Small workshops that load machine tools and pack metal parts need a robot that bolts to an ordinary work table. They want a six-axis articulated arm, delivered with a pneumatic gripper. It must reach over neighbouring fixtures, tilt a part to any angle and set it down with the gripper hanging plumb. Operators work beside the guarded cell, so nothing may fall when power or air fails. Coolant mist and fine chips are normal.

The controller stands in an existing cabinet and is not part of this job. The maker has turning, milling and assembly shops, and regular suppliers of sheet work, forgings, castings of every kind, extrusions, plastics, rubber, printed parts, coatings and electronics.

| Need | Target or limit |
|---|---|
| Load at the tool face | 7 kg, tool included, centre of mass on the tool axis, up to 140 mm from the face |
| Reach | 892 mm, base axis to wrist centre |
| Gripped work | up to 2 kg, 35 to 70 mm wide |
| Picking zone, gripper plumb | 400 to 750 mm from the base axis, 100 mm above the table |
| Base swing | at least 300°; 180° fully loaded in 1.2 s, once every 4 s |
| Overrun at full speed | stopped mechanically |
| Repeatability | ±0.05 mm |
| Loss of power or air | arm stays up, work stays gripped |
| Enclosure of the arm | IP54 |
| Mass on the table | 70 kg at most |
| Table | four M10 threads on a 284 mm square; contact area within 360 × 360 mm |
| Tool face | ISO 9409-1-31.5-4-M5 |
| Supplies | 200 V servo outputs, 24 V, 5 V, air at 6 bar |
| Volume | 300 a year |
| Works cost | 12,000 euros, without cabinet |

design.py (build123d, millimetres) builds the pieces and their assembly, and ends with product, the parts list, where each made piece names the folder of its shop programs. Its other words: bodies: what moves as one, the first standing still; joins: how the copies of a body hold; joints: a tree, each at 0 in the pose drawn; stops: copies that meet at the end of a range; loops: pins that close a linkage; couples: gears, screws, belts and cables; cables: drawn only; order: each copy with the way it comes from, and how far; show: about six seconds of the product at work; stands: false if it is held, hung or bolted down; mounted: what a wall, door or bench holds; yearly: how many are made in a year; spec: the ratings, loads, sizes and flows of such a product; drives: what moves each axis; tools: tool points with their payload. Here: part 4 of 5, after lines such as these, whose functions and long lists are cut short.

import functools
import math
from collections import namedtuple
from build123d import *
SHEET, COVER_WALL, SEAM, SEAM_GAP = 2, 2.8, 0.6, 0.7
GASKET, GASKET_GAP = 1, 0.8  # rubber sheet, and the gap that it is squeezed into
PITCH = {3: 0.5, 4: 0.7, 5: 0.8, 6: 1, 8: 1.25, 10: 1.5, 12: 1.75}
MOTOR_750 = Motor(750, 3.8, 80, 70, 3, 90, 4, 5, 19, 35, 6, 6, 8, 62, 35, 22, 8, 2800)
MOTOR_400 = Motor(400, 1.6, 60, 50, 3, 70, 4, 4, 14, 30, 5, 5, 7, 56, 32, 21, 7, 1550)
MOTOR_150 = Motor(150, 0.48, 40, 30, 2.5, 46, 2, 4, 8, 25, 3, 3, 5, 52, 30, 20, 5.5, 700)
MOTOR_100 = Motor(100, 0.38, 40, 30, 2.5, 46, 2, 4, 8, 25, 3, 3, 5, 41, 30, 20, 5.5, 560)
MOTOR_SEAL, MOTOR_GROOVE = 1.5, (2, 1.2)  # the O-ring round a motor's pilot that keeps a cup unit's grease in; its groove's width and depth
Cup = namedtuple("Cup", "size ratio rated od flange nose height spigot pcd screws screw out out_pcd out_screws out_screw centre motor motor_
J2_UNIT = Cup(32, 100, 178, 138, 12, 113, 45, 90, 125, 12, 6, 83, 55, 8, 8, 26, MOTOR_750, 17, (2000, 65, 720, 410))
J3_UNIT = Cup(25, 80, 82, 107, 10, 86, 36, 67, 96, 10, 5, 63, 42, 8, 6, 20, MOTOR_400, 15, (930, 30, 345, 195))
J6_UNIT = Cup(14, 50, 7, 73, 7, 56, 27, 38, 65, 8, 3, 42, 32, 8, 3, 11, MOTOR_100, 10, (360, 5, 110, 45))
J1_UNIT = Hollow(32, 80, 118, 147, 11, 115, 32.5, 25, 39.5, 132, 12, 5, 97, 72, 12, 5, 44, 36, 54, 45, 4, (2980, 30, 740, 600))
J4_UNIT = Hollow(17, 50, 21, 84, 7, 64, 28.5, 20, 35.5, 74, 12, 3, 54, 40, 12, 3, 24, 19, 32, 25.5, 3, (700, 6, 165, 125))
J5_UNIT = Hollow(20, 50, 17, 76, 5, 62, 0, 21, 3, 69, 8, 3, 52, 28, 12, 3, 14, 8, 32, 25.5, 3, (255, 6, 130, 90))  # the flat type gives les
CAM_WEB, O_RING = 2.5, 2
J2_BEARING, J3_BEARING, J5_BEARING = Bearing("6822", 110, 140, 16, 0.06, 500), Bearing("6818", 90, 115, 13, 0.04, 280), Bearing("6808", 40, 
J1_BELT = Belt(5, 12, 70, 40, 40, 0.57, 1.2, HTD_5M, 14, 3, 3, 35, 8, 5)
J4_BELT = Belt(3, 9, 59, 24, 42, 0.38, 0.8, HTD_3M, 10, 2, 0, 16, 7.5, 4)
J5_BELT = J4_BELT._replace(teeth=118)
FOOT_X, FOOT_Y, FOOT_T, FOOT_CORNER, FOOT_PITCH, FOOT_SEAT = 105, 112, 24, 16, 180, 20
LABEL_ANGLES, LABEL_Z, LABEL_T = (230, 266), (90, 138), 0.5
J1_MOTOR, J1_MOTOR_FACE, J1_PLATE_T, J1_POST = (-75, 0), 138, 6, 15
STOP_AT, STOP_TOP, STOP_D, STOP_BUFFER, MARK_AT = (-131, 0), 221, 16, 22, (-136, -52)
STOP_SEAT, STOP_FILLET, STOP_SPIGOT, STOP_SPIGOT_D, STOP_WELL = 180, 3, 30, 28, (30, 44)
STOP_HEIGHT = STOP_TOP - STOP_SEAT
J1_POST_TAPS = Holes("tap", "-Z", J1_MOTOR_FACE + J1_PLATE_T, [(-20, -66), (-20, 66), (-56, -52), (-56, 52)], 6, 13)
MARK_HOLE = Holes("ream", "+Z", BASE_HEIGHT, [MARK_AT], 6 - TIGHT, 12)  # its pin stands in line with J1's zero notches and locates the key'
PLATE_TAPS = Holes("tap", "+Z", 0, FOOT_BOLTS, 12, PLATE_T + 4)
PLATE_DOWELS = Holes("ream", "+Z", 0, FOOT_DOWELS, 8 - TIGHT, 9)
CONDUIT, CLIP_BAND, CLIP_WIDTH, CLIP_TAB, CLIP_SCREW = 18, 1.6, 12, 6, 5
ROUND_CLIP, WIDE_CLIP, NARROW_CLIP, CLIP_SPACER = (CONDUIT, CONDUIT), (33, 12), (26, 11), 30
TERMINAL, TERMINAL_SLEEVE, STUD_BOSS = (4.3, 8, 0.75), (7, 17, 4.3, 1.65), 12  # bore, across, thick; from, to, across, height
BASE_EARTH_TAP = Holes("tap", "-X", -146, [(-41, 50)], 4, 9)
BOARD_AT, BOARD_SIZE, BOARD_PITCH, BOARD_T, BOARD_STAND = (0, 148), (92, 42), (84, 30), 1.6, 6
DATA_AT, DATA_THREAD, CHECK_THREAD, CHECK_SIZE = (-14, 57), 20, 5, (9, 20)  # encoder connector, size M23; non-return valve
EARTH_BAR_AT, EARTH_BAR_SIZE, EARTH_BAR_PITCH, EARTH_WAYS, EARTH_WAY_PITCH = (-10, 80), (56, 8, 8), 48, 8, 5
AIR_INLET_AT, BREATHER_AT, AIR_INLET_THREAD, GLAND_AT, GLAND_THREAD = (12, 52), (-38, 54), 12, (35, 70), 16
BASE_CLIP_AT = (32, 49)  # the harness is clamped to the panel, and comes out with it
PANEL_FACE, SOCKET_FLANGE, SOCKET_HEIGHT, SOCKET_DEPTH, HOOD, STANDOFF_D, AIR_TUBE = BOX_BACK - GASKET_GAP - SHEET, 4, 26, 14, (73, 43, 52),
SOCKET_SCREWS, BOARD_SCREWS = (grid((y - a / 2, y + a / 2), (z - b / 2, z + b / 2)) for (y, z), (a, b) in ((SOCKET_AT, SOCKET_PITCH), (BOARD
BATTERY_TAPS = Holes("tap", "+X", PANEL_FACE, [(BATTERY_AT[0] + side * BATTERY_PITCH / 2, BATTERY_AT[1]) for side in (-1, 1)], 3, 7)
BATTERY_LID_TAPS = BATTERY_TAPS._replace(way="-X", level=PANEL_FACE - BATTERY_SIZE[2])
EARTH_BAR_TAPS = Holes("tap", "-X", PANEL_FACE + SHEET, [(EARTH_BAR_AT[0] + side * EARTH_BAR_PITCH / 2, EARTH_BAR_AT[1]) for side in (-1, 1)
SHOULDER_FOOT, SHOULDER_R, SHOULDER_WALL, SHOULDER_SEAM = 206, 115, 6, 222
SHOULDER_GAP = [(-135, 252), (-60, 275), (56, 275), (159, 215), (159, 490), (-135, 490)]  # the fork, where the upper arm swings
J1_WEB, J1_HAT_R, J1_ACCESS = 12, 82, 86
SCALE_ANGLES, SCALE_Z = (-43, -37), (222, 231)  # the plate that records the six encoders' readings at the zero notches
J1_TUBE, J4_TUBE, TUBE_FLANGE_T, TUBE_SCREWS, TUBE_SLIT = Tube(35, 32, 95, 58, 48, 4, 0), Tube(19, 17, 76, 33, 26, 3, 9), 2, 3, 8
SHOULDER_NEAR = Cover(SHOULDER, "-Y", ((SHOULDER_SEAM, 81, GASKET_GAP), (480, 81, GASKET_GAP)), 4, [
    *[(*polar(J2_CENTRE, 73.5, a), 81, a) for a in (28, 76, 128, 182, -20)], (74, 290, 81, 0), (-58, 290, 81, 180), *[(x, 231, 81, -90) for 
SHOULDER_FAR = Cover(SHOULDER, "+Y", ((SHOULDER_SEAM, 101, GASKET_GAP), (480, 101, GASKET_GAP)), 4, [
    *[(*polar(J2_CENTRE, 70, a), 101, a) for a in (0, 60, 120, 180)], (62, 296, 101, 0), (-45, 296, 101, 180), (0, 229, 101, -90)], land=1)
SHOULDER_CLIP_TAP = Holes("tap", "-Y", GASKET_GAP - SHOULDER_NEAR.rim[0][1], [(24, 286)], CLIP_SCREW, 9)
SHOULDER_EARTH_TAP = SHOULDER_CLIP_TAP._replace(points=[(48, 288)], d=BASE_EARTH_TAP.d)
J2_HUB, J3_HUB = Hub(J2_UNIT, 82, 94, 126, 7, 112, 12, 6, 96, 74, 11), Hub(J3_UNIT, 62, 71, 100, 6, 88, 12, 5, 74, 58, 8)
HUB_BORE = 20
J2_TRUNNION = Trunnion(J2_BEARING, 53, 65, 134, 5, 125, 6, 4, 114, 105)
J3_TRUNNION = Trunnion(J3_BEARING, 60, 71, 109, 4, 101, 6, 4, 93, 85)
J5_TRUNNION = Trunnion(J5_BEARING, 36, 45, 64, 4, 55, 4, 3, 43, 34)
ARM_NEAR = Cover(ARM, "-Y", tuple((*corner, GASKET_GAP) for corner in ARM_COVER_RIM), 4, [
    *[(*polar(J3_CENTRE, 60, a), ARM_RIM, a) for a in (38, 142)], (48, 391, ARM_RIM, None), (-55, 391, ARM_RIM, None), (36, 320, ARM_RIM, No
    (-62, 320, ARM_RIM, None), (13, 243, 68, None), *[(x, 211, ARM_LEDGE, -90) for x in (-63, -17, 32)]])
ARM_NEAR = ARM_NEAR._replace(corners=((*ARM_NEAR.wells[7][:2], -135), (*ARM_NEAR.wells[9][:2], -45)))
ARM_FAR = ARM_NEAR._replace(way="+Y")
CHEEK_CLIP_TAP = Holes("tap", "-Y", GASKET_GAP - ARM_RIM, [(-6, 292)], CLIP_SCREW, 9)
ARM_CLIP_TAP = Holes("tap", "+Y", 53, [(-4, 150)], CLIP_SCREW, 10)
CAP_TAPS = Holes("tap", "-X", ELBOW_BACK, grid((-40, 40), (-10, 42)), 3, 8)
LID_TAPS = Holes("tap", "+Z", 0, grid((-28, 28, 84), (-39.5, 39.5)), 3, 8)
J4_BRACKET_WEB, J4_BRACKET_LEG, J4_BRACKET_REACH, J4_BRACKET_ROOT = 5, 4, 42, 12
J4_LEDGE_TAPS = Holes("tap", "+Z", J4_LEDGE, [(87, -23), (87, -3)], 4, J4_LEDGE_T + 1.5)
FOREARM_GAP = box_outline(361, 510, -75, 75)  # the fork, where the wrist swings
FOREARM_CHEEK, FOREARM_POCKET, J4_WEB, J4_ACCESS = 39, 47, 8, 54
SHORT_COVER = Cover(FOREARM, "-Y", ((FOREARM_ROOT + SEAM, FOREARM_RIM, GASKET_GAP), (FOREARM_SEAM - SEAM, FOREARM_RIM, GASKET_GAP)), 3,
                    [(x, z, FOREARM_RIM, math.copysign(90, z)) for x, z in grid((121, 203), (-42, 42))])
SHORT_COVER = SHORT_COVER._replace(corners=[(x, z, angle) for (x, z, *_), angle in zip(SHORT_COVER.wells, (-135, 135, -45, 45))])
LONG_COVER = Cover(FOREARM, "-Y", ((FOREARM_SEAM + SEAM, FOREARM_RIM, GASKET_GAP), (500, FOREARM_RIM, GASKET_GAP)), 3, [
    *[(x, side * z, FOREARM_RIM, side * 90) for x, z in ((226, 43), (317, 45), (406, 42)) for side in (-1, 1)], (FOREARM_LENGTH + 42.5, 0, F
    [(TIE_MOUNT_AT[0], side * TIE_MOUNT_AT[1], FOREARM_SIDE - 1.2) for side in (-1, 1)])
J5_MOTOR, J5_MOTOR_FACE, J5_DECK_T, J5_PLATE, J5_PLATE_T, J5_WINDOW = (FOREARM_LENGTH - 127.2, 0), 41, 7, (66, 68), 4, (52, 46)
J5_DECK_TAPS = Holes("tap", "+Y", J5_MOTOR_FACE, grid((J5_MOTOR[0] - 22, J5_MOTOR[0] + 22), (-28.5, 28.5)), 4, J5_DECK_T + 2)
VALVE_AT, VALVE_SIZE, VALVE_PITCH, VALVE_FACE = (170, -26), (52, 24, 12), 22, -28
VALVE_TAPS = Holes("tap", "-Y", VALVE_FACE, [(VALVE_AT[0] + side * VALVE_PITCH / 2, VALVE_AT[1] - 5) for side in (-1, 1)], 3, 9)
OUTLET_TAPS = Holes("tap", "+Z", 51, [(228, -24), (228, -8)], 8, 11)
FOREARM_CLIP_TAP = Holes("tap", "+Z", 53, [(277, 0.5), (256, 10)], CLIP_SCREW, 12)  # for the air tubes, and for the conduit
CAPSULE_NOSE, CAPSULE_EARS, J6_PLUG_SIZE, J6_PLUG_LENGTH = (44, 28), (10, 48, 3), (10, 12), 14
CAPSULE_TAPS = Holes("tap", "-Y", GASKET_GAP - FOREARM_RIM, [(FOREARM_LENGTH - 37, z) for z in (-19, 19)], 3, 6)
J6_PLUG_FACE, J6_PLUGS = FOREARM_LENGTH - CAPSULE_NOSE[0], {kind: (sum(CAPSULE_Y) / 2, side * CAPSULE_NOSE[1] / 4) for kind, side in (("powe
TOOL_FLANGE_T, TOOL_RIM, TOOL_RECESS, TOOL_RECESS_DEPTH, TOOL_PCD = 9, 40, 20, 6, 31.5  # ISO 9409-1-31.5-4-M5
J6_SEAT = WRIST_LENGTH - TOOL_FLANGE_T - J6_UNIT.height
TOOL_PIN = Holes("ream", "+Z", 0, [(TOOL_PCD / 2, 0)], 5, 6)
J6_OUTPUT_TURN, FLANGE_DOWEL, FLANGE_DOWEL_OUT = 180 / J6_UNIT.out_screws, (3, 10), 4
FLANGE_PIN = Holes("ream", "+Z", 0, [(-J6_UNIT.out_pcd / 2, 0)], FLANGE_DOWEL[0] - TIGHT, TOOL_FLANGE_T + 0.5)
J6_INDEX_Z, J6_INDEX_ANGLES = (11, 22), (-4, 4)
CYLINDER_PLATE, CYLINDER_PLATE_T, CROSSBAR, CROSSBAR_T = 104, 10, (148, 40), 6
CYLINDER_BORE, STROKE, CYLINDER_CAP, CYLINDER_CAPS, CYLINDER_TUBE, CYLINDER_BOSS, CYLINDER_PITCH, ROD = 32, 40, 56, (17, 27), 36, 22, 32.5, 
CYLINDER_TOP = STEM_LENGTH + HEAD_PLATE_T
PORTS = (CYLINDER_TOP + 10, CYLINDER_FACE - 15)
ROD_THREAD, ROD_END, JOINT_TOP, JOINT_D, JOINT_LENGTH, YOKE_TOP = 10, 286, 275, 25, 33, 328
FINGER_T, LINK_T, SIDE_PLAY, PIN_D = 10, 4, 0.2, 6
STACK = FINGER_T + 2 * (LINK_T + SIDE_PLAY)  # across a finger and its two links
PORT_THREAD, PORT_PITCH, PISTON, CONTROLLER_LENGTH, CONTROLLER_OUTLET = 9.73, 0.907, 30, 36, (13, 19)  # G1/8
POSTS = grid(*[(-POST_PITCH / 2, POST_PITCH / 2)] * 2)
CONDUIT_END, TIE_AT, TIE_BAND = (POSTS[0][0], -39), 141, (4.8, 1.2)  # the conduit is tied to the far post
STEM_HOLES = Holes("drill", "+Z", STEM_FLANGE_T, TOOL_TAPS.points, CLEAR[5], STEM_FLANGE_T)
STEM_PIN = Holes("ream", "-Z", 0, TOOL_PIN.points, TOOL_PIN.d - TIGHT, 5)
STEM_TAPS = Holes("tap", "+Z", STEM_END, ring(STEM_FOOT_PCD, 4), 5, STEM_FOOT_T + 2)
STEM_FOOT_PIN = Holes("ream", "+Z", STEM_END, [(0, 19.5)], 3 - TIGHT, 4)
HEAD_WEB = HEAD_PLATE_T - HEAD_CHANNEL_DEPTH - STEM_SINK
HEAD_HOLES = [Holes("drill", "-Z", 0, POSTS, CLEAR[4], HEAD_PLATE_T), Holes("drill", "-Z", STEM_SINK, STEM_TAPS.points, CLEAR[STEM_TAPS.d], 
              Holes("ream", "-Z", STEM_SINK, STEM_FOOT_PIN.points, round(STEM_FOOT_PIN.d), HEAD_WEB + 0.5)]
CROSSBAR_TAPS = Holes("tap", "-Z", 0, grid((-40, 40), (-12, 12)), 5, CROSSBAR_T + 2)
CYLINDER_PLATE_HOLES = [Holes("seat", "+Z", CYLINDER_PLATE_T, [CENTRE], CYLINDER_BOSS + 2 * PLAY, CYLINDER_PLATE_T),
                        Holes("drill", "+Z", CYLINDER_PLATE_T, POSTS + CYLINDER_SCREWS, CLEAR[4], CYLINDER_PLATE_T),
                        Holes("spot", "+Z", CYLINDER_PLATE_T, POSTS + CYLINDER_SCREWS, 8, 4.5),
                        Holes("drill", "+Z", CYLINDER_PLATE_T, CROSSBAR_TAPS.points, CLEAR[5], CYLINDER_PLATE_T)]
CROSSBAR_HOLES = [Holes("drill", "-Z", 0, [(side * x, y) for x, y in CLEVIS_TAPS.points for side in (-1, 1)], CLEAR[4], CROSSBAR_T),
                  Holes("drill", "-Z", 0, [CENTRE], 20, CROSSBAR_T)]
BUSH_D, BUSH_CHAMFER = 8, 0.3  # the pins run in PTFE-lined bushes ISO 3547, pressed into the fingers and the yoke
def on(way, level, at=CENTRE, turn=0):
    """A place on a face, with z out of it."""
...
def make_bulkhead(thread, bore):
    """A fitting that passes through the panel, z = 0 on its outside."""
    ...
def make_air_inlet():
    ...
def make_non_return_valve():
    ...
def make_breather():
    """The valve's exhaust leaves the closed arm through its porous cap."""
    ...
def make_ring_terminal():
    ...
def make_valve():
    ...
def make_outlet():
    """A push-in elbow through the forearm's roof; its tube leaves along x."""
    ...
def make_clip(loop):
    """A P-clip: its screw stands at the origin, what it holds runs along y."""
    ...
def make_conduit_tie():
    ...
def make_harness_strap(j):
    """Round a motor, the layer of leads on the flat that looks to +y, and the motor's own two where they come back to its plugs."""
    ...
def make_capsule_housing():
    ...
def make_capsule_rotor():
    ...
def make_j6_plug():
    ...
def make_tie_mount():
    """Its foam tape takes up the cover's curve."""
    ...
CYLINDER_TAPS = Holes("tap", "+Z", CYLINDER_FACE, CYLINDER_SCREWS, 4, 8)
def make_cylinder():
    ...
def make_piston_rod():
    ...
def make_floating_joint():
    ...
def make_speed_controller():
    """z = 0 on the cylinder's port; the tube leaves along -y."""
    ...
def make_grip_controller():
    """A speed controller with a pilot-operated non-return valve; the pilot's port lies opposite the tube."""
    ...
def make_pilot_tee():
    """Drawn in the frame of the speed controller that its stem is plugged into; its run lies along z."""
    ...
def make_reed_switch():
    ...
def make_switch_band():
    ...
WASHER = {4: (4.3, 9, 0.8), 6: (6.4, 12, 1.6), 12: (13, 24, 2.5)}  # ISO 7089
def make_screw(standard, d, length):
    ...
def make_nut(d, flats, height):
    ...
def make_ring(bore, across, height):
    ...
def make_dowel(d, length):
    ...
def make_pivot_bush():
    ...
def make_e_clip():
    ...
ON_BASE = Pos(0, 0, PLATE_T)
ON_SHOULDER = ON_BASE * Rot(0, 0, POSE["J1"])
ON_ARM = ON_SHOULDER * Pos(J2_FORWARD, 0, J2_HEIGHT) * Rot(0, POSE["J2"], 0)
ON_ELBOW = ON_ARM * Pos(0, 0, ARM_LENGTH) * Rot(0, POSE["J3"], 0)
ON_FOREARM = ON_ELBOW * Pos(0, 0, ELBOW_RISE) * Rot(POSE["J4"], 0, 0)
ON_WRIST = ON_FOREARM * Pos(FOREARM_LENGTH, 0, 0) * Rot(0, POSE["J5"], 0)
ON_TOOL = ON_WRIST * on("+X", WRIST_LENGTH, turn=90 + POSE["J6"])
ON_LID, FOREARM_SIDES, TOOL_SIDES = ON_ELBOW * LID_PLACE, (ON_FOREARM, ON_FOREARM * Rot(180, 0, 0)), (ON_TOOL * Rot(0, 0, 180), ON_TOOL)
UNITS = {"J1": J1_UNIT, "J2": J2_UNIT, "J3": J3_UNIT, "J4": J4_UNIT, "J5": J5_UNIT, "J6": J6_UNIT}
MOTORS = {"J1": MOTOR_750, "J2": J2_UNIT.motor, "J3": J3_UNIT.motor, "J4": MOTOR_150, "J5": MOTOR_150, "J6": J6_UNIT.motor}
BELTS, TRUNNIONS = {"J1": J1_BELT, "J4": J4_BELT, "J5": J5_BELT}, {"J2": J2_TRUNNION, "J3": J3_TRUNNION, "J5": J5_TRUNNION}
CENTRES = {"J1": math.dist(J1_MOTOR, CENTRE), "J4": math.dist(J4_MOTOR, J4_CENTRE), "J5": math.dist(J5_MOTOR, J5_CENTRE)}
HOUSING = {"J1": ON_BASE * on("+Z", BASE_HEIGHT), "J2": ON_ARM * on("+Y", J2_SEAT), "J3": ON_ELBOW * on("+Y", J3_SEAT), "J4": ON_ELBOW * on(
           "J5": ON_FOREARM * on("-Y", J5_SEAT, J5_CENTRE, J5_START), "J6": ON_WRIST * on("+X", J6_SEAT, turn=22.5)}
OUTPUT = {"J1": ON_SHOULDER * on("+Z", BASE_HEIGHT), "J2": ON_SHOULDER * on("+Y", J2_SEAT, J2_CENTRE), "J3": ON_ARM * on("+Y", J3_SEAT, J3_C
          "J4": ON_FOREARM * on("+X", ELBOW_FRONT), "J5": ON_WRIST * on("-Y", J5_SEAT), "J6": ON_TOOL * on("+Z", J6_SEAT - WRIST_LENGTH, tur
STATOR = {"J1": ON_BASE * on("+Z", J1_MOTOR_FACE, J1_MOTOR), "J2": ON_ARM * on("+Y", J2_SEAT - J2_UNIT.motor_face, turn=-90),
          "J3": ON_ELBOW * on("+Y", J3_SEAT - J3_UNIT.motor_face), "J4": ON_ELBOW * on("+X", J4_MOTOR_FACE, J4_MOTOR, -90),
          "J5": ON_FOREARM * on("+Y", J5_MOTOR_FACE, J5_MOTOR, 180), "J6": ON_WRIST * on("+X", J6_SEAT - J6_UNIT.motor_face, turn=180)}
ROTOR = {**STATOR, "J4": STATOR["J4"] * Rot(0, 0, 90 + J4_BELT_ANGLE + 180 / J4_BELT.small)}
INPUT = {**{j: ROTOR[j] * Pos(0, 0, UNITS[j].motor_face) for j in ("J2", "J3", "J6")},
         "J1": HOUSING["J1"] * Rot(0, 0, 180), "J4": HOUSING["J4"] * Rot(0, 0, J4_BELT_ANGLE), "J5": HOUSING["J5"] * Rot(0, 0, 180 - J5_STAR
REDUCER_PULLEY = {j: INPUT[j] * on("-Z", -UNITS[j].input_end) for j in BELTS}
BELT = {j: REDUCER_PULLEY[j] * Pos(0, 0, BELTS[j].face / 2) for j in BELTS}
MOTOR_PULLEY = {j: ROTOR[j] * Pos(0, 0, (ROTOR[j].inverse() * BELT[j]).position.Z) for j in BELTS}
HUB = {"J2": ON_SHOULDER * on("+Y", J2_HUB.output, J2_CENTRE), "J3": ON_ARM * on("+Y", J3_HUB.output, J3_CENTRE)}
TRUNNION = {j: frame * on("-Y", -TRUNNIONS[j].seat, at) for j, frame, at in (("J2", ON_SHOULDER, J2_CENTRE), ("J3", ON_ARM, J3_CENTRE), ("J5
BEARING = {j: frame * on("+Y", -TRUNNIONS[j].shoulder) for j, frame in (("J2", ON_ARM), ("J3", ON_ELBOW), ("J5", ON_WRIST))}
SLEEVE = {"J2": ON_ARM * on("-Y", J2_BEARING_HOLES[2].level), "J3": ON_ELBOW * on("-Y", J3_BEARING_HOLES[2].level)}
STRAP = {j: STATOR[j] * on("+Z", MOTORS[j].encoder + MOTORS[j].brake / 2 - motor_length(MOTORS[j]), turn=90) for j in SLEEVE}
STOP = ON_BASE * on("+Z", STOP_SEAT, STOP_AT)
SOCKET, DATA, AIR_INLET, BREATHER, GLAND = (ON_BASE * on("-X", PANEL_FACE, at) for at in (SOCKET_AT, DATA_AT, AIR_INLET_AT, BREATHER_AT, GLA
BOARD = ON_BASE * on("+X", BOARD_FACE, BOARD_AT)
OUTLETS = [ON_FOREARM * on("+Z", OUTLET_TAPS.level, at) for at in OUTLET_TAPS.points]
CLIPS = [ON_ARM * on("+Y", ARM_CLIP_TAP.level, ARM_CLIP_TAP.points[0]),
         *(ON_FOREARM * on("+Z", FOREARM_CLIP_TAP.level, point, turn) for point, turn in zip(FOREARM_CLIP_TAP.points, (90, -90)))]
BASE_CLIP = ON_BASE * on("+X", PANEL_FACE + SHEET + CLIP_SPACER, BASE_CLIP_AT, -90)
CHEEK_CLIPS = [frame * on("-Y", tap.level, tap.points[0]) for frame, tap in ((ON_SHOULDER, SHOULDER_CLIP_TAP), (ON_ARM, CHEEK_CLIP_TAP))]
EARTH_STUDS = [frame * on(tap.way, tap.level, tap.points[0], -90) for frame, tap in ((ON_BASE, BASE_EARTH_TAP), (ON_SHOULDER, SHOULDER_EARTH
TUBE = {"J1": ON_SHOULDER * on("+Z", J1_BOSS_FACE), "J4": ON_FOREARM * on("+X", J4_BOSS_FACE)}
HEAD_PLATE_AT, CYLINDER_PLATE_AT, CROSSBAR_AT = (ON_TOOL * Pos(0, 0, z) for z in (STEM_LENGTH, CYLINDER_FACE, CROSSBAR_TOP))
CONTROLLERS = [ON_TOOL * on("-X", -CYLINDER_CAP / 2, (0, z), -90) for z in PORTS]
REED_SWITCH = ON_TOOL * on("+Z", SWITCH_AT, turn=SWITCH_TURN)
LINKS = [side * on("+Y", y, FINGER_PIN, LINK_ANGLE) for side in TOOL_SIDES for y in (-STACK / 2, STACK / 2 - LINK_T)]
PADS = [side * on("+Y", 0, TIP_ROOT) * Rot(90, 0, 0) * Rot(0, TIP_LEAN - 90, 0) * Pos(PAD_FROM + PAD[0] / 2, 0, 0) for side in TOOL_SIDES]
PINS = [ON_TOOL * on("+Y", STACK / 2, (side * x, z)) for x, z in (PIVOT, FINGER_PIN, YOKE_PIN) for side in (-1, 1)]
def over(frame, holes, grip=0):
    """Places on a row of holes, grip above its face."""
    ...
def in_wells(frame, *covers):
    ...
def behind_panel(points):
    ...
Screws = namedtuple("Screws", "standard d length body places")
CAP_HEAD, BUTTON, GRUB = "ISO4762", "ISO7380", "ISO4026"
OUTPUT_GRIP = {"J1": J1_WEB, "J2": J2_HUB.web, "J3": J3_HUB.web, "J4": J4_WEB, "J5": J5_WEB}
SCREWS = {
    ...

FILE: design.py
    "Battery screw": Screws(BUTTON, 3, 8, "base", over(ON_BASE, BATTERY_TAPS, SHEET)),
    "Battery lid screw": Screws(BUTTON, 3, 8, "base", over(ON_BASE, BATTERY_LID_TAPS, SHEET)),
    "Earth bar screw": Screws(BUTTON, EARTH_BAR_TAPS.d, 8, "base", over(ON_BASE, EARTH_BAR_TAPS, SHEET)),
    "Base earth screw": Screws(BUTTON, BASE_EARTH_TAP.d, 8, "base", over(ON_BASE, BASE_EARTH_TAP, TERMINAL[2])),
    "Base clip screw": Screws(CAP_HEAD, CLIP_SCREW, 45, "base", [ON_BASE * on("-X", PANEL_FACE, BASE_CLIP_AT)]),
    "J1 tube screw": Screws(BUTTON, J1_TUBE.screw, 10, "shoulder", over(TUBE["J1"], tube_holes(J1_TUBE))),
    "Shoulder earth screw": Screws(BUTTON, SHOULDER_EARTH_TAP.d, 8, "shoulder", over(ON_SHOULDER, SHOULDER_EARTH_TAP, TERMINAL[2])),
    "Shoulder clip screw": Screws(BUTTON, CLIP_SCREW, 10, "shoulder", over(ON_SHOULDER, SHOULDER_CLIP_TAP, 2 * CLIP_BAND)),
    "J2 hub screw": Screws(CAP_HEAD, J2_HUB.screw, 16, "shoulder", over(HUB["J2"], hub_holes(J2_HUB)[0])),
    "J2 trunnion screw": Screws(CAP_HEAD, J2_TRUNNION.screw, 14, "shoulder", over(TRUNNION["J2"], trunnion_holes(J2_TRUNNION))),
    "Shoulder near screw": Screws(CAP_HEAD, 4, 10, "shoulder", in_wells(ON_SHOULDER, SHOULDER_NEAR)),
    "Shoulder far screw": Screws(CAP_HEAD, 4, 10, "shoulder", in_wells(ON_SHOULDER, SHOULDER_FAR)),
    "J3 hub screw": Screws(CAP_HEAD, J3_HUB.screw, 14, "upper arm", over(HUB["J3"], hub_holes(J3_HUB)[0])),
    "J3 trunnion screw": Screws(BUTTON, J3_TRUNNION.screw, 12, "upper arm", over(TRUNNION["J3"], trunnion_holes(J3_TRUNNION))),
    "Arm near screw": Screws(CAP_HEAD, 4, 10, "upper arm", in_wells(ON_ARM, ARM_NEAR)),
    "Arm far screw": Screws(CAP_HEAD, 4, 10, "upper arm", in_wells(ON_ARM, ARM_FAR)),
    "Arm clip screw": Screws(BUTTON, CLIP_SCREW, 10, "upper arm", over(ON_ARM, ARM_CLIP_TAP, 2 * CLIP_BAND)),
    "Cheek clip screw": Screws(BUTTON, CLIP_SCREW, 10, "upper arm", over(ON_ARM, CHEEK_CLIP_TAP, 2 * CLIP_BAND)),
    "J4 bracket screw": Screws(CAP_HEAD, 4, 14, "elbow", over(ON_ELBOW, J4_LEDGE_TAPS, J4_BRACKET_LEG + WASHER[4][2])),
    "Lid screw": Screws(BUTTON, 3, 8, "elbow", over(ON_LID, LID_TAPS, GASKET_GAP + SHEET)),
    "Elbow cap screw": Screws(CAP_HEAD, 3, 10, "elbow", over(ON_ELBOW, CAP_TAPS, GASKET_GAP + COVER_WALL)),
    "J4 tube screw": Screws(BUTTON, J4_TUBE.screw, 8, "forearm", over(TUBE["J4"], tube_holes(J4_TUBE))),
    "J5 trunnion screw": Screws(CAP_HEAD, J5_TRUNNION.screw, 10, "forearm", over(TRUNNION["J5"], trunnion_holes(J5_TRUNNION))),
    "J5 plate screw": Screws(CAP_HEAD, 4, 12, "forearm", over(ON_FOREARM, J5_DECK_TAPS, J5_PLATE_T + WASHER[4][2])),
    "J5 capsule screw": Screws(BUTTON, CAPSULE_TAPS.d, 8, "forearm", over(ON_FOREARM, CAPSULE_TAPS, CAPSULE_EARS[2])),
    "Valve screw": Screws(CAP_HEAD, 3, 20, "forearm", over(ON_FOREARM, VALVE_TAPS, VALVE_SIZE[2])),

    "Forearm near screw": Screws(CAP_HEAD, 3, 8, "forearm", in_wells(FOREARM_SIDES[0], SHORT_COVER, LONG_COVER)),
    "Forearm far screw": Screws(CAP_HEAD, 3, 8, "forearm", in_wells(FOREARM_SIDES[1], SHORT_COVER, LONG_COVER)),
    "Forearm clip screw": Screws(BUTTON, CLIP_SCREW, 10, "forearm", over(ON_FOREARM, FOREARM_CLIP_TAP, 2 * CLIP_BAND)),
    "Stem screw": Screws(CAP_HEAD, 5, 16, "tool", over(ON_TOOL, STEM_HOLES)),
    "Head screw": Screws(BUTTON, STEM_TAPS.d, 12, "tool", over(ON_TOOL, STEM_TAPS, HEAD_WEB)),
    "Upper post screw": Screws(CAP_HEAD, 4, 20, "tool", [HEAD_PLATE_AT * on("-Z", 0, point) for point in POSTS]),
    "Lower post screw": Screws(CAP_HEAD, 4, 12, "tool", over(CYLINDER_PLATE_AT, CYLINDER_PLATE_HOLES[2]._replace(points=POSTS), -CYLINDER_PLATE_HOLES[2].depth)),
    "Cylinder screw": Screws(CAP_HEAD, 4, 12, "tool", over(ON_TOOL, CYLINDER_TAPS, CYLINDER_PLATE_T - CYLINDER_PLATE_HOLES[2].depth)),
    "Crossbar screw": Screws(CAP_HEAD, 5, 16, "tool", over(CROSSBAR_AT, CROSSBAR_TAPS, CYLINDER_PLATE_T)),
    "Clevis screw": Screws(CAP_HEAD, 4, 12, "tool", over(CROSSBAR_AT, CROSSBAR_HOLES[0])),
}


def screws(name):
    standard, d, length, _, places = SCREWS[name]
    return [place * make_screw(standard, d, length) for place in places]


if __name__ == "__main__":
    assembly = Compound(children=[
        ON_BASE * make_mounting_plate(),  # Mounting plate-1
        ON_BASE * make_base(),  # Base-1
        ON_SHOULDER * make_shoulder(),  # Shoulder-1
        ON_ARM * make_upper_arm(),  # Upper arm-1
        ON_ELBOW * make_elbow(),  # Elbow housing-1
        ON_FOREARM * make_forearm(),  # Forearm-1
        ON_WRIST * make_wrist(),  # Wrist housing-1
        ON_BASE * make_bottom_cover(),  # Bottom cover-1
        ON_BASE * make_bottom_gasket(),  # Bottom gasket-1
        ON_BASE * make_panel_gasket(),  # Panel gasket-1
        ON_BASE * make_rear_panel(),  # Rear panel-1
        ON_SHOULDER * make_shoulder_near_gasket(),  # Shoulder near gasket-1
        ON_SHOULDER * make_shoulder_near_cover(),  # Shoulder near cover-1
        ON_SHOULDER * make_shoulder_far_gasket(),  # Shoulder far gasket-1
        ON_SHOULDER * make_shoulder_far_cover(),  # Shoulder far cover-1
        ON_ARM * make_arm_gasket(),  # Arm gasket-1
        ON_ARM * make_arm_far_gasket(),  # Arm far gasket-1
        ON_ARM * make_arm_near_cover(),  # Arm near cover-1
        ON_ARM * make_arm_far_cover(),  # Arm far cover-1
        ON_LID * make_lid_gasket(),  # Lid gasket-1
        ON_LID * make_elbow_lid(),  # Elbow lid-1
        ON_ELBOW * make_cap_gasket(),  # Cap gasket-1
        ON_ELBOW * make_elbow_cap(),  # Elbow cap-1
        *[side * make_short_gasket() for side in FOREARM_SIDES],  # Short gasket
        *[side * make_short_cover() for side in FOREARM_SIDES],  # Short cover
        *[side * make_long_gasket() for side in FOREARM_SIDES],  # Long gasket
        *[side * make_long_cover() for side in FOREARM_SIDES],  # Long cover

        *[STATOR[j] * make_stator(MOTOR_750) for j in ("J1", "J2")],  # Stator 750 W
        *[ROTOR[j] * make_rotor(MOTOR_750) for j in ("J1", "J2")],  # Rotor 750 W
        *[STATOR[j] * make_brake(MOTOR_750) for j in ("J1", "J2")],  # Brake 750 W
        *[STATOR[j] * make_encoder(MOTOR_750) for j in ("J1", "J2")],  # Encoder 750 W
        STATOR["J3"] * make_stator(MOTOR_400),  # Stator 400 W-1
        ROTOR["J3"] * make_rotor(MOTOR_400),  # Rotor 400 W-1
        STATOR["J3"] * make_brake(MOTOR_400),  # Brake 400 W-1
        STATOR["J3"] * make_encoder(MOTOR_400),  # Encoder 400 W-1
        *[STATOR[j] * make_stator(MOTOR_150) for j in ("J4", "J5")],  # Stator 150 W
        *[ROTOR[j] * make_rotor(MOTOR_150) for j in ("J4", "J5")],  # Rotor 150 W
        *[STATOR[j] * make_brake(MOTOR_150) for j in ("J4", "J5")],  # Brake 150 W
        *[STATOR[j] * make_encoder(MOTOR_150) for j in ("J4", "J5")],  # Encoder 150 W
        STATOR["J6"] * make_stator(MOTOR_100),  # Stator 100 W-1
        ROTOR["J6"] * make_rotor(MOTOR_100),  # Rotor 100 W-1
        STATOR["J6"] * make_brake(MOTOR_100),  # Brake 100 W-1
        STATOR["J6"] * make_encoder(MOTOR_100),  # Encoder 100 W-1
        HOUSING["J1"] * make_unit_housing(J1_UNIT),  # J1 circular spline-1
        HOUSING["J1"] * make_unit_rollers(J1_UNIT),  # J1 crossed rollers-1
        OUTPUT["J1"] * make_unit_output(J1_UNIT),  # J1 flexspline-1
        INPUT["J1"] * make_input_shaft(J1_UNIT),  # J1 wave generator-1
        HOUSING["J2"] * make_unit_housing(J2_UNIT),  # J2 circular spline-1
        HOUSING["J2"] * make_unit_rollers(J2_UNIT),  # J2 crossed rollers-1
        OUTPUT["J2"] * make_unit_output(J2_UNIT),  # J2 flexspline-1
        INPUT["J2"] * make_wave_generator(J2_UNIT),  # J2 wave generator-1
        HOUSING["J3"] * make_unit_housing(J3_UNIT),  # J3 circular spline-1
        HOUSING["J3"] * make_unit_rollers(J3_UNIT),  # J3 crossed rollers-1
        OUTPUT["J3"] * make_unit_output(J3_UNIT),  # J3 flexspline-1
        INPUT["J3"] * make_wave_generator(J3_UNIT),  # J3 wave generator-1
        HOUSING["J4"] * make_unit_housing(J4_UNIT),  # J4 circular spline-1
        HOUSING["J4"] * make_unit_rollers(J4_UNIT),  # J4 crossed rollers-1
        OUTPUT["J4"] * make_unit_output(J4_UNIT),  # J4 flexspline-1
        INPUT["J4"] * make_input_shaft(J4_UNIT),  # J4 wave generator-1
        HOUSING["J5"] * make_unit_housing(J5_UNIT),  # J5 circular spline-1
        HOUSING["J5"] * make_unit_rollers(J5_UNIT),  # J5 crossed rollers-1
        OUTPUT["J5"] * make_unit_output(J5_UNIT),  # J5 flexspline-1
        INPUT["J5"] * make_input_shaft(J5_UNIT),  # J5 wave generator-1
        HOUSING["J6"] * make_unit_housing(J6_UNIT),  # J6 circular spline-1
        HOUSING["J6"] * make_unit_rollers(J6_UNIT),  # J6 crossed rollers-1
        OUTPUT["J6"] * make_unit_output(J6_UNIT),  # J6 flexspline-1
        INPUT["J6"] * make_wave_generator(J6_UNIT),  # J6 wave generator-1
        HOUSING["J2"] * Pos(0, 0, 0.4 * O_RING) * make_o_ring(o_ring_bore(J2_UNIT), O_RING),  # J2 O-ring-1
        STATOR["J2"] * Pos(0, 0, MOTOR_GROOVE[1] / 2) * make_o_ring(J2_UNIT.motor.pilot, MOTOR_SEAL),  # J2 motor O-ring-1
        HOUSING["J3"] * Pos(0, 0, 0.4 * O_RING) * make_o_ring(o_ring_bore(J3_UNIT), O_RING),  # J3 O-ring-1
        STATOR["J3"] * Pos(0, 0, MOTOR_GROOVE[1] / 2) * make_o_ring(J3_UNIT.motor.pilot, MOTOR_SEAL),  # J3 motor O-ring-1
        HOUSING["J6"] * Pos(0, 0, 0.4 * O_RING) * make_o_ring(o_ring_bore(J6_UNIT), O_RING),  # J6 O-ring-1
        STATOR["J6"] * Pos(0, 0, MOTOR_GROOVE[1] / 2) * make_o_ring(J6_UNIT.motor.pilot, MOTOR_SEAL),  # J6 motor O-ring-1
        HUB["J2"] * make_j2_hub(),  # J2 hub-1
        HUB["J3"] * make_j3_hub(),  # J3 hub-1
        TRUNNION["J2"] * make_j2_trunnion(),  # J2 trunnion-1
        TRUNNION["J3"] * make_j3_trunnion(),  # J3 trunnion-1
        TRUNNION["J5"] * make_j5_trunnion(),  # J5 trunnion-1
        BEARING["J2"] * make_outer_ring(J2_BEARING),  # J2 bearing outer ring-1
        BEARING["J2"] * make_inner_ring(J2_BEARING),  # J2 bearing inner ring-1
        BEARING["J3"] * make_outer_ring(J3_BEARING),  # J3 bearing outer ring-1
        BEARING["J3"] * make_inner_ring(J3_BEARING),  # J3 bearing inner ring-1
        BEARING["J5"] * make_outer_ring(J5_BEARING),  # J5 bearing outer ring-1
        BEARING["J5"] * make_inner_ring(J5_BEARING),  # J5 bearing inner ring-1
        ON_BASE * make_j1_motor_plate(),  # J1 motor plate-1
        ON_ELBOW * make_j4_motor_bracket(),  # J4 motor bracket-1
        ON_FOREARM * make_j5_motor_plate(),  # J5 motor plate-1
        STATOR["J6"] * make_j6_adapter(),  # J6 adapter-1
        REDUCER_PULLEY["J1"] * make_j1_reducer_pulley(),  # J1 reducer pulley-1
        *[REDUCER_PULLEY[j] * make_wrist_reducer_pulley() for j in ("J4", "J5")],  # Wrist reducer pulley
        MOTOR_PULLEY["J1"] * make_motor_pulley(J1_BELT, MOTOR_750),  # J1 motor pulley-1
        *[MOTOR_PULLEY[j] * make_motor_pulley(J4_BELT, MOTOR_150) for j in ("J4", "J5")],  # Wrist motor pulley
        BELT["J1"] * make_belt(J1_BELT, CENTRES["J1"]),  # J1 belt-1
        BELT["J4"] * make_belt(J4_BELT, CENTRES["J4"]),  # J4 belt-1
        BELT["J5"] * make_belt(J5_BELT, CENTRES["J5"]),  # J5 belt-1
        TUBE["J1"] * make_j1_cable_tube(),  # J1 cable tube-1
        TUBE["J4"] * make_j4_cable_tube(),  # J4 cable tube-1
        SLEEVE["J2"] * make_j2_sleeve_ring(),  # J2 sleeve ring-1
        SLEEVE["J3"] * make_j3_sleeve_ring(),  # J3 sleeve ring-1
        SLEEVE["J2"] * make_j2_cable_sleeve(),  # J2 cable sleeve-1
        SLEEVE["J3"] * make_j3_cable_sleeve(),  # J3 cable sleeve-1
        STRAP["J2"] * make_harness_strap("J2"),  # J2 harness strap-1
        STRAP["J3"] * make_harness_strap("J3"),  # J3 harness strap-1
        TUBE["J4"] * Pos(0, 0, TUBE_FLANGE_T + J4_TUBE.neck - TIE_BAND[0] - 1) * make_ring(J4_TUBE.od, J4_TUBE.od + 2 * TIE_BAND[1], TIE_BAND[0]),  # J4 harness strap-1
        ON_SHOULDER * on("+Z", SHOULDER_GAP[1][1] + 0.6) * make_blanking_plug(J1_ACCESS, SHOULDER_WALL),  # Shoulder plug-1
        ON_FOREARM * on("+X", FOREARM_GAP[0][0] + 0.4) * make_blanking_plug(J4_ACCESS, SHOULDER_WALL),  # Forearm plug-1
        *[HUB[j] * Pos(0, 0, OUTPUT_GRIP[j]) * make_blanking_plug(HUB_BORE, SHOULDER_WALL) for j in HUB],  # Hub plug
        ON_TOOL * make_tool_flange(),  # Tool flange-1
        over(ON_TOOL, FLANGE_PIN, -TOOL_FLANGE_T - FLANGE_DOWEL_OUT)[0] * make_dowel(*FLANGE_DOWEL),  # Flange dowel-1

        STOP * make_stop_pin(),  # Stop pin-1
        STOP * Pos(0, 0, STOP_FILLET) * make_ring(STOP_D - 0.3, STOP_BUFFER, STOP_HEIGHT - STOP_FILLET),  # Stop buffer-1
        ON_BASE * on("+Z", MARK_HOLE.level - MARK_HOLE.depth, MARK_AT) * make_dowel(6, 20),  # Zero pin-1
        ON_BASE * Rot(0, 0, LABEL_ANGLES[0]) * make_rating_plate(),  # Rating plate-1
        ON_SHOULDER * Rot(0, 0, SCALE_ANGLES[0]) * make_zero_plate(),  # Zero plate-1
        ON_WRIST * on("+X", J6_SEAT, turn=J6_INDEX_ANGLES[0]) * make_j6_index(),  # J6 index-1
        *[place * make_dowel(8, 2 * PLATE_DOWELS.depth) for place in over(ON_BASE, PLATE_DOWELS, -PLATE_DOWELS.depth)],  # Foot dowel
        *[place * make_ring(*WASHER[12]) for place in over(ON_BASE, PLATE_TAPS, FOOT_SEAT)],  # Foot washer
        *[place * make_ring(*WASHER[6]) for place in over(ON_BASE, J1_POST_TAPS, J1_PLATE_T)],  # Plate washer
        *[place * make_ring(*WASHER[4]) for place in over(ON_ELBOW, J4_LEDGE_TAPS, J4_BRACKET_LEG) + over(ON_FOREARM, J5_DECK_TAPS, J5_PLATE_T)],  # Slot washer
        SOCKET * make_socket(),  # Connector socket-1
        SOCKET * make_hood(),  # Connector hood-1
        *[place * make_nut(4, 7, 3.2) for place in behind_panel(SOCKET_SCREWS)],  # Socket nut
        *[place * Pos(0, 0, -SHEET) * make_ring(3, STANDOFF_D, SHEET + BOARD_STAND) for place in behind_panel(BOARD_SCREWS)],  # Standoff
        BOARD * make_encoder_board(),  # Encoder board-1
        ON_BASE * make_battery_holder(),  # Battery holder-1
        ON_BASE * make_battery(),  # Battery-1
        ON_BASE * make_battery_lid(),  # Battery lid-1
        ON_BASE * make_earth_bar(),  # Earth bar-1
        DATA * make_encoder_connector(),  # Encoder connector-1
        behind_panel([DATA_AT])[0] * make_nut(DATA_THREAD, 24, 4),  # Connector nut-1
        AIR_INLET * make_air_inlet(),  # Air inlet-1
        AIR_INLET * on("-Z", -10) * make_non_return_valve(),  # Non-return valve-1
        BREATHER * make_breather(),  # Breather-1
        *[place * make_nut(AIR_INLET_THREAD, 14, 4) for place in behind_panel([AIR_INLET_AT, BREATHER_AT])],  # Panel nut
        GLAND * make_bulkhead(GLAND_THREAD, 6),  # Conduit gland-1
        behind_panel([GLAND_AT])[0] * make_nut(GLAND_THREAD, 20, 5),  # Gland nut-1
        ON_FOREARM * make_valve(),  # Valve-1
        ON_FOREARM * make_capsule_housing(),  # J5 capsule housing-1
        ON_WRIST * make_capsule_rotor(),  # J5 capsule rotor-1
        ON_FOREARM * on("-X", J6_PLUG_FACE, J6_PLUGS["power"]) * make_j6_plug(),  # J6 lead plug-1
        ON_FOREARM * on("-X", J6_PLUG_FACE, J6_PLUGS["encoder"]) * make_j6_plug(),  # J6 encoder plug-1
        *[place * make_outlet() for place in OUTLETS],  # Air outlet
        *[place * make_clip(ROUND_CLIP) for place in CLIPS],  # Conduit clip
        BASE_CLIP * Pos(0, 0, -CLIP_SPACER) * make_ring(CLIP_SCREW + 0.3, 2 * CLIP_SCREW, CLIP_SPACER),  # Clip spacer-1
        BASE_CLIP * make_clip(WIDE_CLIP),  # Base clip-1
        BASE_CLIP * Pos(0, 0, 2 * CLIP_BAND) * make_nut(CLIP_SCREW, 8, 4.7),  # Clip nut-1
        CHEEK_CLIPS[0] * make_clip(WIDE_CLIP),  # Shoulder clip-1
        CHEEK_CLIPS[1] * make_clip(NARROW_CLIP),  # Cheek clip-1
        *[place * make_ring_terminal() for place in EARTH_STUDS],  # Earth terminal
        ON_FOREARM * make_tie_mount(),  # Tie mount-1

        over(ON_TOOL, STEM_PIN, -STEM_PIN.depth)[0] * make_dowel(TOOL_PIN.d, 2 * STEM_PIN.depth),  # Tool dowel-1
        over(ON_TOOL, STEM_FOOT_PIN, -STEM_FOOT_PIN.depth)[0] * make_dowel(HEAD_HOLES[2].d, 2 * STEM_FOOT_PIN.depth),  # Head dowel-1
        ON_TOOL * make_gripper_stem(),  # Gripper stem-1
        HEAD_PLATE_AT * make_head_plate(),  # Head plate-1
        *[ON_TOOL * on("+Z", CYLINDER_TOP, point) * make_post() for point in POSTS],  # Post
        CYLINDER_PLATE_AT * make_cylinder_plate(),  # Cylinder plate-1
        CROSSBAR_AT * make_crossbar(),  # Crossbar-1
        *[side * make_clevis() for side in TOOL_SIDES],  # Clevis
        *[side * make_finger() for side in TOOL_SIDES],  # Finger
        *[place * make_finger_pad() for place in PADS],  # Finger pad
        *[place * make_link() for place in LINKS],  # Link
        ON_TOOL * make_yoke(),  # Yoke-1
        *[place * Pos(0, 0, -STACK / 2) * make_pivot_bush() for place in PINS],  # Pivot bush
        *[place * make_pivot_pin() for place in PINS],  # Pivot pin
        *[place * on("-Z", -PIN_GRIP) * make_e_clip() for place in PINS],  # E-clip
        ON_TOOL * make_cylinder(),  # Cylinder-1
        ON_TOOL * make_piston_rod(),  # Piston rod-1
        ON_TOOL * make_floating_joint(),  # Floating joint-1
        *[ON_TOOL * on("-Z", z) * make_nut(ROD_THREAD, 16, 5) for z in (JOINT_TOP, YOKE_TOP)],  # Lock nut
        CONTROLLERS[0] * make_speed_controller(),  # Speed controller-1
        CONTROLLERS[1] * make_grip_controller(),  # Grip controller-1
        CONTROLLERS[0] * make_pilot_tee(),  # Pilot tee-1
        REED_SWITCH * make_reed_switch(),  # Reed switch-1
        REED_SWITCH * make_switch_band(),  # Switch band-1
        ON_TOOL * make_conduit_tie(),  # Conduit tie-1

        *screws("J1 flange screw"),  # J1 flange screw
        *screws("J1 output screw"),  # J1 output screw
        *screws("J1 motor screw"),  # J1 motor screw
        *screws("J1 pulley screw"),  # J1 pulley screw
        *screws("J1 set screw"),  # J1 set screw
        *screws("J2 flange screw"),  # J2 flange screw
        *screws("J2 output screw"),  # J2 output screw
        *screws("J2 motor screw"),  # J2 motor screw
        *screws("J2 cam screw"),  # J2 cam screw
        *screws("J3 flange screw"),  # J3 flange screw
        *screws("J3 output screw"),  # J3 output screw
        *screws("J3 motor screw"),  # J3 motor screw
        *screws("J3 cam screw"),  # J3 cam screw
        *screws("J4 flange screw"),  # J4 flange screw
        *screws("J4 output screw"),  # J4 output screw
        *screws("J4 motor screw"),  # J4 motor screw
        *screws("J4 pulley screw"),  # J4 pulley screw
        *screws("J4 set screw"),  # J4 set screw
        *screws("J5 flange screw"),  # J5 flange screw
        *screws("J5 output screw"),  # J5 output screw
        *screws("J5 motor screw"),  # J5 motor screw
        *screws("J5 pulley screw"),  # J5 pulley screw
        *screws("J5 set screw"),  # J5 set screw
        *screws("J6 flange screw"),  # J6 flange screw
        *screws("J6 output screw"),  # J6 output screw
        *screws("J6 motor screw"),  # J6 motor screw
        *screws("J6 cam screw"),  # J6 cam screw
        *screws("Foot bolt"),  # Foot bolt
        *screws("Bottom screw"),  # Bottom screw
        *screws("J1 plate screw"),  # J1 plate screw
        *screws("Panel screw"),  # Panel screw
        *screws("Socket screw"),  # Socket screw
        *screws("Board screw"),  # Board screw
        *screws("Battery screw"),  # Battery screw
        *screws("Battery lid screw"),  # Battery lid screw
        *screws("Earth bar screw"),  # Earth bar screw
        *screws("Base earth screw"),  # Base earth screw
        *screws("Base clip screw"),  # Base clip screw
        *screws("J1 tube screw"),  # J1 tube screw
        *screws("Shoulder earth screw"),  # Shoulder earth screw
        *screws("Shoulder clip screw"),  # Shoulder clip screw
        *screws("J2 hub screw"),  # J2 hub screw
        *screws("J2 trunnion screw"),  # J2 trunnion screw
        *screws("Shoulder near screw"),  # Shoulder near screw
        *screws("Shoulder far screw"),  # Shoulder far screw
        *screws("J3 hub screw"),  # J3 hub screw
        *screws("J3 trunnion screw"),  # J3 trunnion screw
        *screws("Arm near screw"),  # Arm near screw
        *screws("Arm far screw"),  # Arm far screw
        *screws("Arm clip screw"),  # Arm clip screw
        *screws("Cheek clip screw"),  # Cheek clip screw
        *screws("J4 bracket screw"),  # J4 bracket screw
        *screws("Lid screw"),  # Lid screw
        *screws("Elbow cap screw"),  # Elbow cap screw
        *screws("J4 tube screw"),  # J4 tube screw
        *screws("J5 trunnion screw"),  # J5 trunnion screw
        *screws("J5 plate screw"),  # J5 plate screw
        *screws("J5 capsule screw"),  # J5 capsule screw
        *screws("Valve screw"),  # Valve screw
        *screws("Forearm near screw"),  # Forearm near screw
        *screws("Forearm far screw"),  # Forearm far screw
        *screws("Forearm clip screw"),  # Forearm clip screw
        *screws("Stem screw"),  # Stem screw
        *screws("Head screw"),  # Head screw
        *screws("Upper post screw"),  # Upper post screw
        *screws("Lower post screw"),  # Lower post screw
        *screws("Cylinder screw"),  # Cylinder screw
        *screws("Crossbar screw"),  # Crossbar screw
        *screws("Clevis screw"),  # Clevis screw
    ])


# ================================================================ the product
def xyz(frame, x=0, y=0, z=0):
    return [round(v, 3) for v in (frame * Pos(x, y, z)).position]


def toward(frame, *way):
    return [round(v, 6) for v in (Location((0, 0, 0), frame.orientation) * Pos(Vector(*way).normalized())).position]


def copies(name, count=1, first=1):
    return [f"{name}-{n}" for n in range(first, first + count)]


def screw_copies(name):
    return copies(name, len(SCREWS[name].places))


def motor_part(j, part):
    sharing = [k for k in MOTORS if MOTORS[k] == MOTORS[j]]
    return f"{part} {MOTORS[j].watts} W-{sharing.index(j) + 1}"


def pulley(j, kind):
    return f"J1 {kind} pulley-1" if j == "J1" else f"Wrist {kind} pulley-{1 + (j == 'J5')}"


def male(d, pitch, start, end):
    return {"male": True, "d": d, "pitch": pitch, "from": [0, 0, start], "to": [0, 0, end]}

def female(d, pitch, start, end):
    return {**male(d, pitch, start, end), "male": False}


def bought(name, material, finish, grams, *tapped, **more):
    return {"bought": name, "material": material, "finish": finish, "grams": round(grams, 1), **({"threads": list(tapped)} if tapped else {}), **more}


def motor_pieces(motor):
    name = (f"AC servo motor {motor.watts} W 200 V, 3000 rpm rated and 6000 at most, {motor.frame} frame, "
            f"with shaft seal, 24 V spring brake of {motor.holds} N m and 23-bit absolute encoder" + ", with flying leads" * (motor == J6_UNIT.motor))
    return {f"Stator {motor.watts} W": bought(name, "aluminium, electrical steel and copper", "black paint", 0.55 * motor.grams),
            f"Rotor {motor.watts} W": bought(name, "steel and magnets", "bright steel", 0.2 * motor.grams, *threads(end_tap(motor))),
            f"Brake {motor.watts} W": bought(name, "steel and copper", "grey steel", 0.21 * motor.grams),
            f"Encoder {motor.watts} W": bought(name, "PBT", "red plastic", 0.04 * motor.grams)}


def unit_pieces(j):
    unit = UNITS[j]
    kind = "cup" if isinstance(unit, Cup) else "hollow" if unit.below else "flat hollow"
    name = f"strain wave reducer, {kind} unit {unit.size}, {unit.ratio} to 1, {unit.rated} N m, with crossed roller bearing"
    return {f"{j} circular spline": bought(name, "alloy steel", "blackened steel" if j == "J6" else "grey steel", unit.grams[0]),
            f"{j} crossed rollers": bought(name, "bearing steel", "ground steel", unit.grams[1]),
            f"{j} flexspline": bought(name, "alloy steel", "blackened steel" if j == "J6" else "bright steel", unit.grams[2], *threads(output_taps(unit))),
            f"{j} wave generator": bought(name, "bearing steel", "bright steel", unit.grams[3], *(threads(input_taps(unit)) if j in BELTS else []))}


def screw_finish(name):
    return "#a39a78 zinc steel" if name == "Foot bolt" else "zinc steel" if name.split()[-2] in ("near", "far", "cap", "Lid", "Panel") else "blackened steel"


WHITE, ALUMINIUM, STEEL = "#eeeeea paint", "aluminium 6061-T6", "mild steel S235"
MADE = [
    (["Base", "Shoulder", "Upper arm", "Elbow housing", "Forearm", "Wrist housing"], "aluminium A356", WHITE),
    (["Shoulder near cover", "Shoulder far cover", "Arm near cover", "Arm far cover", "Elbow cap", "Short cover", "Long cover"], "ABS", "#eeeeea plastic"),
    (["Panel gasket", "Bottom gasket", "Shoulder near gasket", "Shoulder far gasket", "Arm gasket", "Arm far gasket", "Lid gasket", "Cap gasket", "Short gasket", "Long gasket"],
     "rubber NBR", "#b4b4b0 rubber"),
    (["Elbow lid"], "aluminium 5052-H32", WHITE), (["Rear panel"], "steel DC01", "dark grey paint"), (["Bottom cover"], "galvanised steel DX51D", "zinc steel"),
    (["Mounting plate", "J1 motor plate", "J5 motor plate"], STEEL, "zinc steel"), (["Stop pin"], "alloy steel 42CrMo4", "zinc steel"),
    (["J2 hub", "J3 hub", "J1 reducer pulley", "Wrist reducer pulley", "Gripper stem"], "aluminium 7075-T6", "aluminium"),
    (["J2 trunnion", "J3 trunnion", "J5 trunnion", "J4 motor bracket", "Head plate", "Crossbar", "Clevis", "Finger", "Link", "Yoke"], ALUMINIUM, "aluminium"),
    (["J6 adapter"], ALUMINIUM, "black anodised aluminium"),
    (["J1 cable tube", "J4 cable tube", "J2 sleeve ring", "J3 sleeve ring", "J2 cable sleeve", "J3 cable sleeve"], "acetal (POM)", "white plastic"),
    (["Tool flange", "Post"], "stainless steel 303", "stainless steel"), (["Cylinder plate"], STEEL, "#a39a78 zinc steel"),
    (["Pivot pin"], "steel C45", "blackened steel"), (["Encoder board"], "FR4", "green plastic"), (["Finger pad"], "rubber NBR", "#b4b4b0 rubber")]
CYLINDER = f"air cylinder {CYLINDER_BORE} x {STROKE} with square caps, tie rods, magnetic piston, 415 N pull at 6 bar"
CONNECTOR = "heavy-duty connector 10B, 250 V, housing, hood and earthed frame with three modules: 8 poles 16 A, 12 poles 10 A, 17 poles 10 A"
CAPSULE = ("flat-cable twist capsule, 150 degrees each way: 6 ways 250 V 3 A and, apart from them, 6 ways 30 V under a screen; "
           "with keyed and latched crimp plugs for power, and metal-shelled ones for the signals")
PIECES = {
    **{name: {"folder": name.lower().replace(" ", "_"), "material": material, "finish": finish} for names, material, finish in MADE for name in names},
    **{name: piece for motor in MOTORS.values() for name, piece in motor_pieces(motor).items()},
    **{name: piece for j in UNITS for name, piece in unit_pieces(j).items()},
    **{f"{j} bearing {side} ring": bought(f"ball bearing {t.bearing.name}-2RS C3, {t.bearing.bore} x {t.bearing.od} x {t.bearing.width}", "bearing steel", "ground steel", t.bearing.grams / 2)
       for j, t in TRUNNIONS.items() for side in ("outer", "inner")},
    **{f"{j} O-ring": {"bought": f"ORING {o_ring_bore(UNITS[j])}x{O_RING}", "material": "rubber NBR"} for j in ("J2", "J3", "J6")},
    **{f"{j} motor O-ring": {"bought": f"ORING {MOTORS[j].pilot}x{MOTOR_SEAL}", "material": "rubber NBR"} for j in ("J2", "J3", "J6")},
    **{f"{j} belt": bought(f"timing belt HTD {b.pitch}M, {b.width} wide, endless, {b.pitch * b.teeth} long, {b.teeth} teeth", "rubber", "black rubber",
                           b.pitch ** 2 * b.teeth * b.width / 1400, flexible=True) for j, b in BELTS.items()},
    **{f"{name} motor pulley": bought(f"timing pulley HTD {b.pitch}M, {b.small} teeth, {b.width} mm belt, bore {m.shaft}, keyway", "aluminium", "aluminium", grams, *threads(set_screw_tap(b, m)))
       for name, b, m, grams in (("J1", J1_BELT, MOTOR_750, 130), ("Wrist", J4_BELT, MOTOR_150, 14))},
    **{f"{name} plug": bought(f"ribbed rubber blanking plug for a {d} mm hole", "rubber", "#d8d8d4 rubber", d * d / 380)
       for name, d in (("Shoulder", J1_ACCESS), ("Forearm", J4_ACCESS), ("Hub", HUB_BORE))},
    **{name: {"bought": f"{s.standard} M{s.d}x{s.length}", "finish": screw_finish(name)} for name, s in SCREWS.items()},
    "Zero pin": {"bought": "ISO2338 6x20"}, "Foot dowel": {"bought": "ISO2338 8x18"}, "Tool dowel": {"bought": "ISO2338 5x10"}, "Head dowel": {"bought": "ISO2338 3x8"},
    "Foot washer": {"bought": "ISO7089 M12", "finish": "#a39a78 zinc steel"}, "Plate washer": {"bought": "ISO7089 M6"}, "Socket nut": {"bought": "ISO4032 M4"},
    "Flange dowel": {"bought": "ISO2338 3x10"}, "Clip nut": {"bought": "ISO4032 M5"},
    "Standoff": {"bought": "STANDOFF M3x8"}, "E-clip": {"bought": "DIN6799 5"}, "Lock nut": {"bought": "ISO4035 M10"}, "Slot washer": {"bought": "ISO7089 M4"},
    "Stop buffer": bought(f"polyurethane buffer bush {STOP_D} x {STOP_BUFFER} x {STOP_HEIGHT - STOP_FILLET}, 90 Shore A", "polyurethane rubber", "#d8d8d4 rubber", 7),
    "Rating plate": bought("self-adhesive aluminium rating plate 70 x 48", "aluminium", "aluminium", 4),
    "Zero plate": bought("self-adhesive aluminium marking plate 12 x 9", "aluminium", "aluminium", 0.2),
    "J6 index": bought("self-adhesive aluminium index strip 11 x 4", "aluminium", "aluminium", 0.1),
    "Connector socket": bought(CONNECTOR, "aluminium and polycarbonate", "dark grey paint", 190),
    "Connector hood": bought(CONNECTOR, "aluminium", "black paint", 210),
    "Encoder connector": bought("screened circular connector M23, 17 poles, 60 V 7 A, panel thread M20 x 1.5", "brass", "nickel", 45, male(DATA_THREAD, 1.5, 0, -10)),
    "Connector nut": bought("toothed earthing lock nut M20 x 1.5", "brass", "nickel", 6, female(DATA_THREAD, 1.5, 0, 4)),
    "Earth bar": bought(f"earth terminal bar, {EARTH_WAYS} clamps for 0.25 to 2.5 mm2", "brass", "brass", 25, *threads(EARTH_BAR_TAPS)),
    "J5 capsule housing": bought(CAPSULE, "PBT", "black plastic", 22), "J5 capsule rotor": bought(CAPSULE, "PBT and copper", "black plastic", 30),
    "J6 lead plug": bought(CAPSULE, "PA6", "black plastic", 2), "J6 encoder plug": bought(CAPSULE, "PA6 and tinned steel", "tin", 3),
    "Battery": bought("lithium cell ER26500, 3.6 V 8.5 Ah, not rechargeable", "steel in a PVC sleeve", "blue plastic", 53),
    "Battery holder": bought("panel box for one C cell, with spring contacts, sealed lead and plug", "PA6", "black plastic", 32, *threads(BATTERY_TAPS), *threads(BATTERY_LID_TAPS)),
    "Battery lid": bought("lid with moulded-on seal, for the panel box", "PA6", "black plastic", 5),
    "Air inlet": bought("bulkhead push-in fitting M12, 4 mm tube to M5 socket, 10 bar", "brass", "nickel", 14, male(AIR_INLET_THREAD, 1, 0, -10),
                        female(CHECK_THREAD, PITCH[CHECK_THREAD], -10, -5)),
    "Non-return valve": bought("non-return valve, M5 to 4 mm tube, 10 bar", "brass and PBT", "nickel", 7, male(CHECK_THREAD, PITCH[CHECK_THREAD], 0, -4)),
    "Breather": bought("sintered bronze silencer M12 x 1", "bronze", "brass", 14, male(AIR_INLET_THREAD, 1, 0, -10)),
    "Panel nut": bought("panel nut M12 x 1", "brass", "nickel", 2, female(AIR_INLET_THREAD, 1, 0, 4)),
    "Conduit gland": bought("conduit gland M16 for 18 mm conduit", "PA6", "black plastic", 9, male(GLAND_THREAD, 1.5, 0, -10)),
    "Gland nut": bought("gland lock nut M16 x 1.5", "PA6", "black plastic", 2, female(GLAND_THREAD, 1.5, 0, 5)),
    "Valve": bought("pneumatic solenoid valve 5/2, two coils, detented, 4 mm push-in ports, silenced exhausts, 24 V 1 W", "aluminium", "grey plastic", 55),
    "Air outlet": bought("bulkhead push-in elbow M8, 4 mm tube, 10 bar", "PBT and brass", "#2a7fd4 plastic", 6, male(OUTLET_TAPS.d, PITCH[OUTLET_TAPS.d], 0, -OUTLET_TAPS.depth)),
    "Conduit clip": bought("P-clip 18 mm, band 12 wide, M5", "PA6", "black plastic", 2),
    **{name: bought("cushioned P-clamp that opens, flat loop {} x {}, for an M5 screw".format(*loop), "steel and EPDM", "black rubber", 9)
       for name, loop in (("Base clip", WIDE_CLIP), ("Shoulder clip", WIDE_CLIP), ("Cheek clip", NARROW_CLIP))},
    "Clip spacer": bought(f"aluminium round spacer M5 x {CLIP_SPACER}, plain, outside 10", "aluminium", "aluminium", 4.5),
    "Earth terminal": bought("insulated earth lug with a 4.3 eye, for 1.5 mm2", "copper, tinned", "tin", 0.6),
    **{f"{j} harness strap": bought(f"heat-stabilised cable tie 4.8 x {length}", "PA6", "black plastic", length / 170, flexible=True)
       for j, length in (("J2", 370), ("J3", 300), ("J4", 200))},
    "Conduit tie": bought("double-loop cable tie, 4.8 wide", "PA6", "black plastic", 1, flexible=True),
    "Tie mount": bought("self-adhesive cable tie mount 22 x 15", "PA6", "black plastic", 2),
    "Cylinder": bought(CYLINDER, "stainless steel 304 and aluminium", "aluminium", 450, *threads(CYLINDER_TAPS),
                       *({"male": False, "d": PORT_THREAD, "pitch": PORT_PITCH, "from": [-CYLINDER_CAP / 2, 0, z], "to": [7 - CYLINDER_CAP / 2, 0, z]} for z in PORTS)),
    "Piston rod": bought(CYLINDER, "stainless steel", "chrome", 170, male(ROD_THREAD, PITCH[ROD_THREAD], 2 * JOINT_TOP - ROD_END, ROD_END)),
    "Floating joint": bought("floating joint M10 for a cylinder's rod", "steel", "blackened steel", 110, female(ROD_THREAD, PITCH[ROD_THREAD], JOINT_TOP, ROD_END + 2),
                             male(ROD_THREAD, PITCH[ROD_THREAD], JOINT_TOP + JOINT_LENGTH + 7, STUD_END)),
    "Speed controller": bought("one-way flow control elbow G1/8, 4 mm tube, 10 bar", "brass", "brass", 24, male(PORT_THREAD, PORT_PITCH, 0, -6)),
    "Grip controller": bought("one-way flow control elbow G1/8 with pilot-operated non-return valve and vent button, 4 mm tube and pilot port, 10 bar", "brass", "brass", 45,
                              male(PORT_THREAD, PORT_PITCH, 0, -6)),
    "Pilot tee": bought("push-in tee with a 4 mm stem, for 4 mm tube, 10 bar", "PBT and brass", "black plastic", 4),
    "Pivot bush": bought(f"wrapped plain bush ISO 3547, {PIN_D} x {BUSH_D} x {FINGER_T}, PTFE-lined", "steel, bronze and PTFE", "tin", 1.6),
    "Reed switch": bought("cylinder reed switch 24 V 50 mA", "PBT", "black plastic", 2),
    "Switch band": bought("sensor band clamp for a 36 mm barrel", "stainless steel", "blackened steel", 1.5, flexible=True),
}
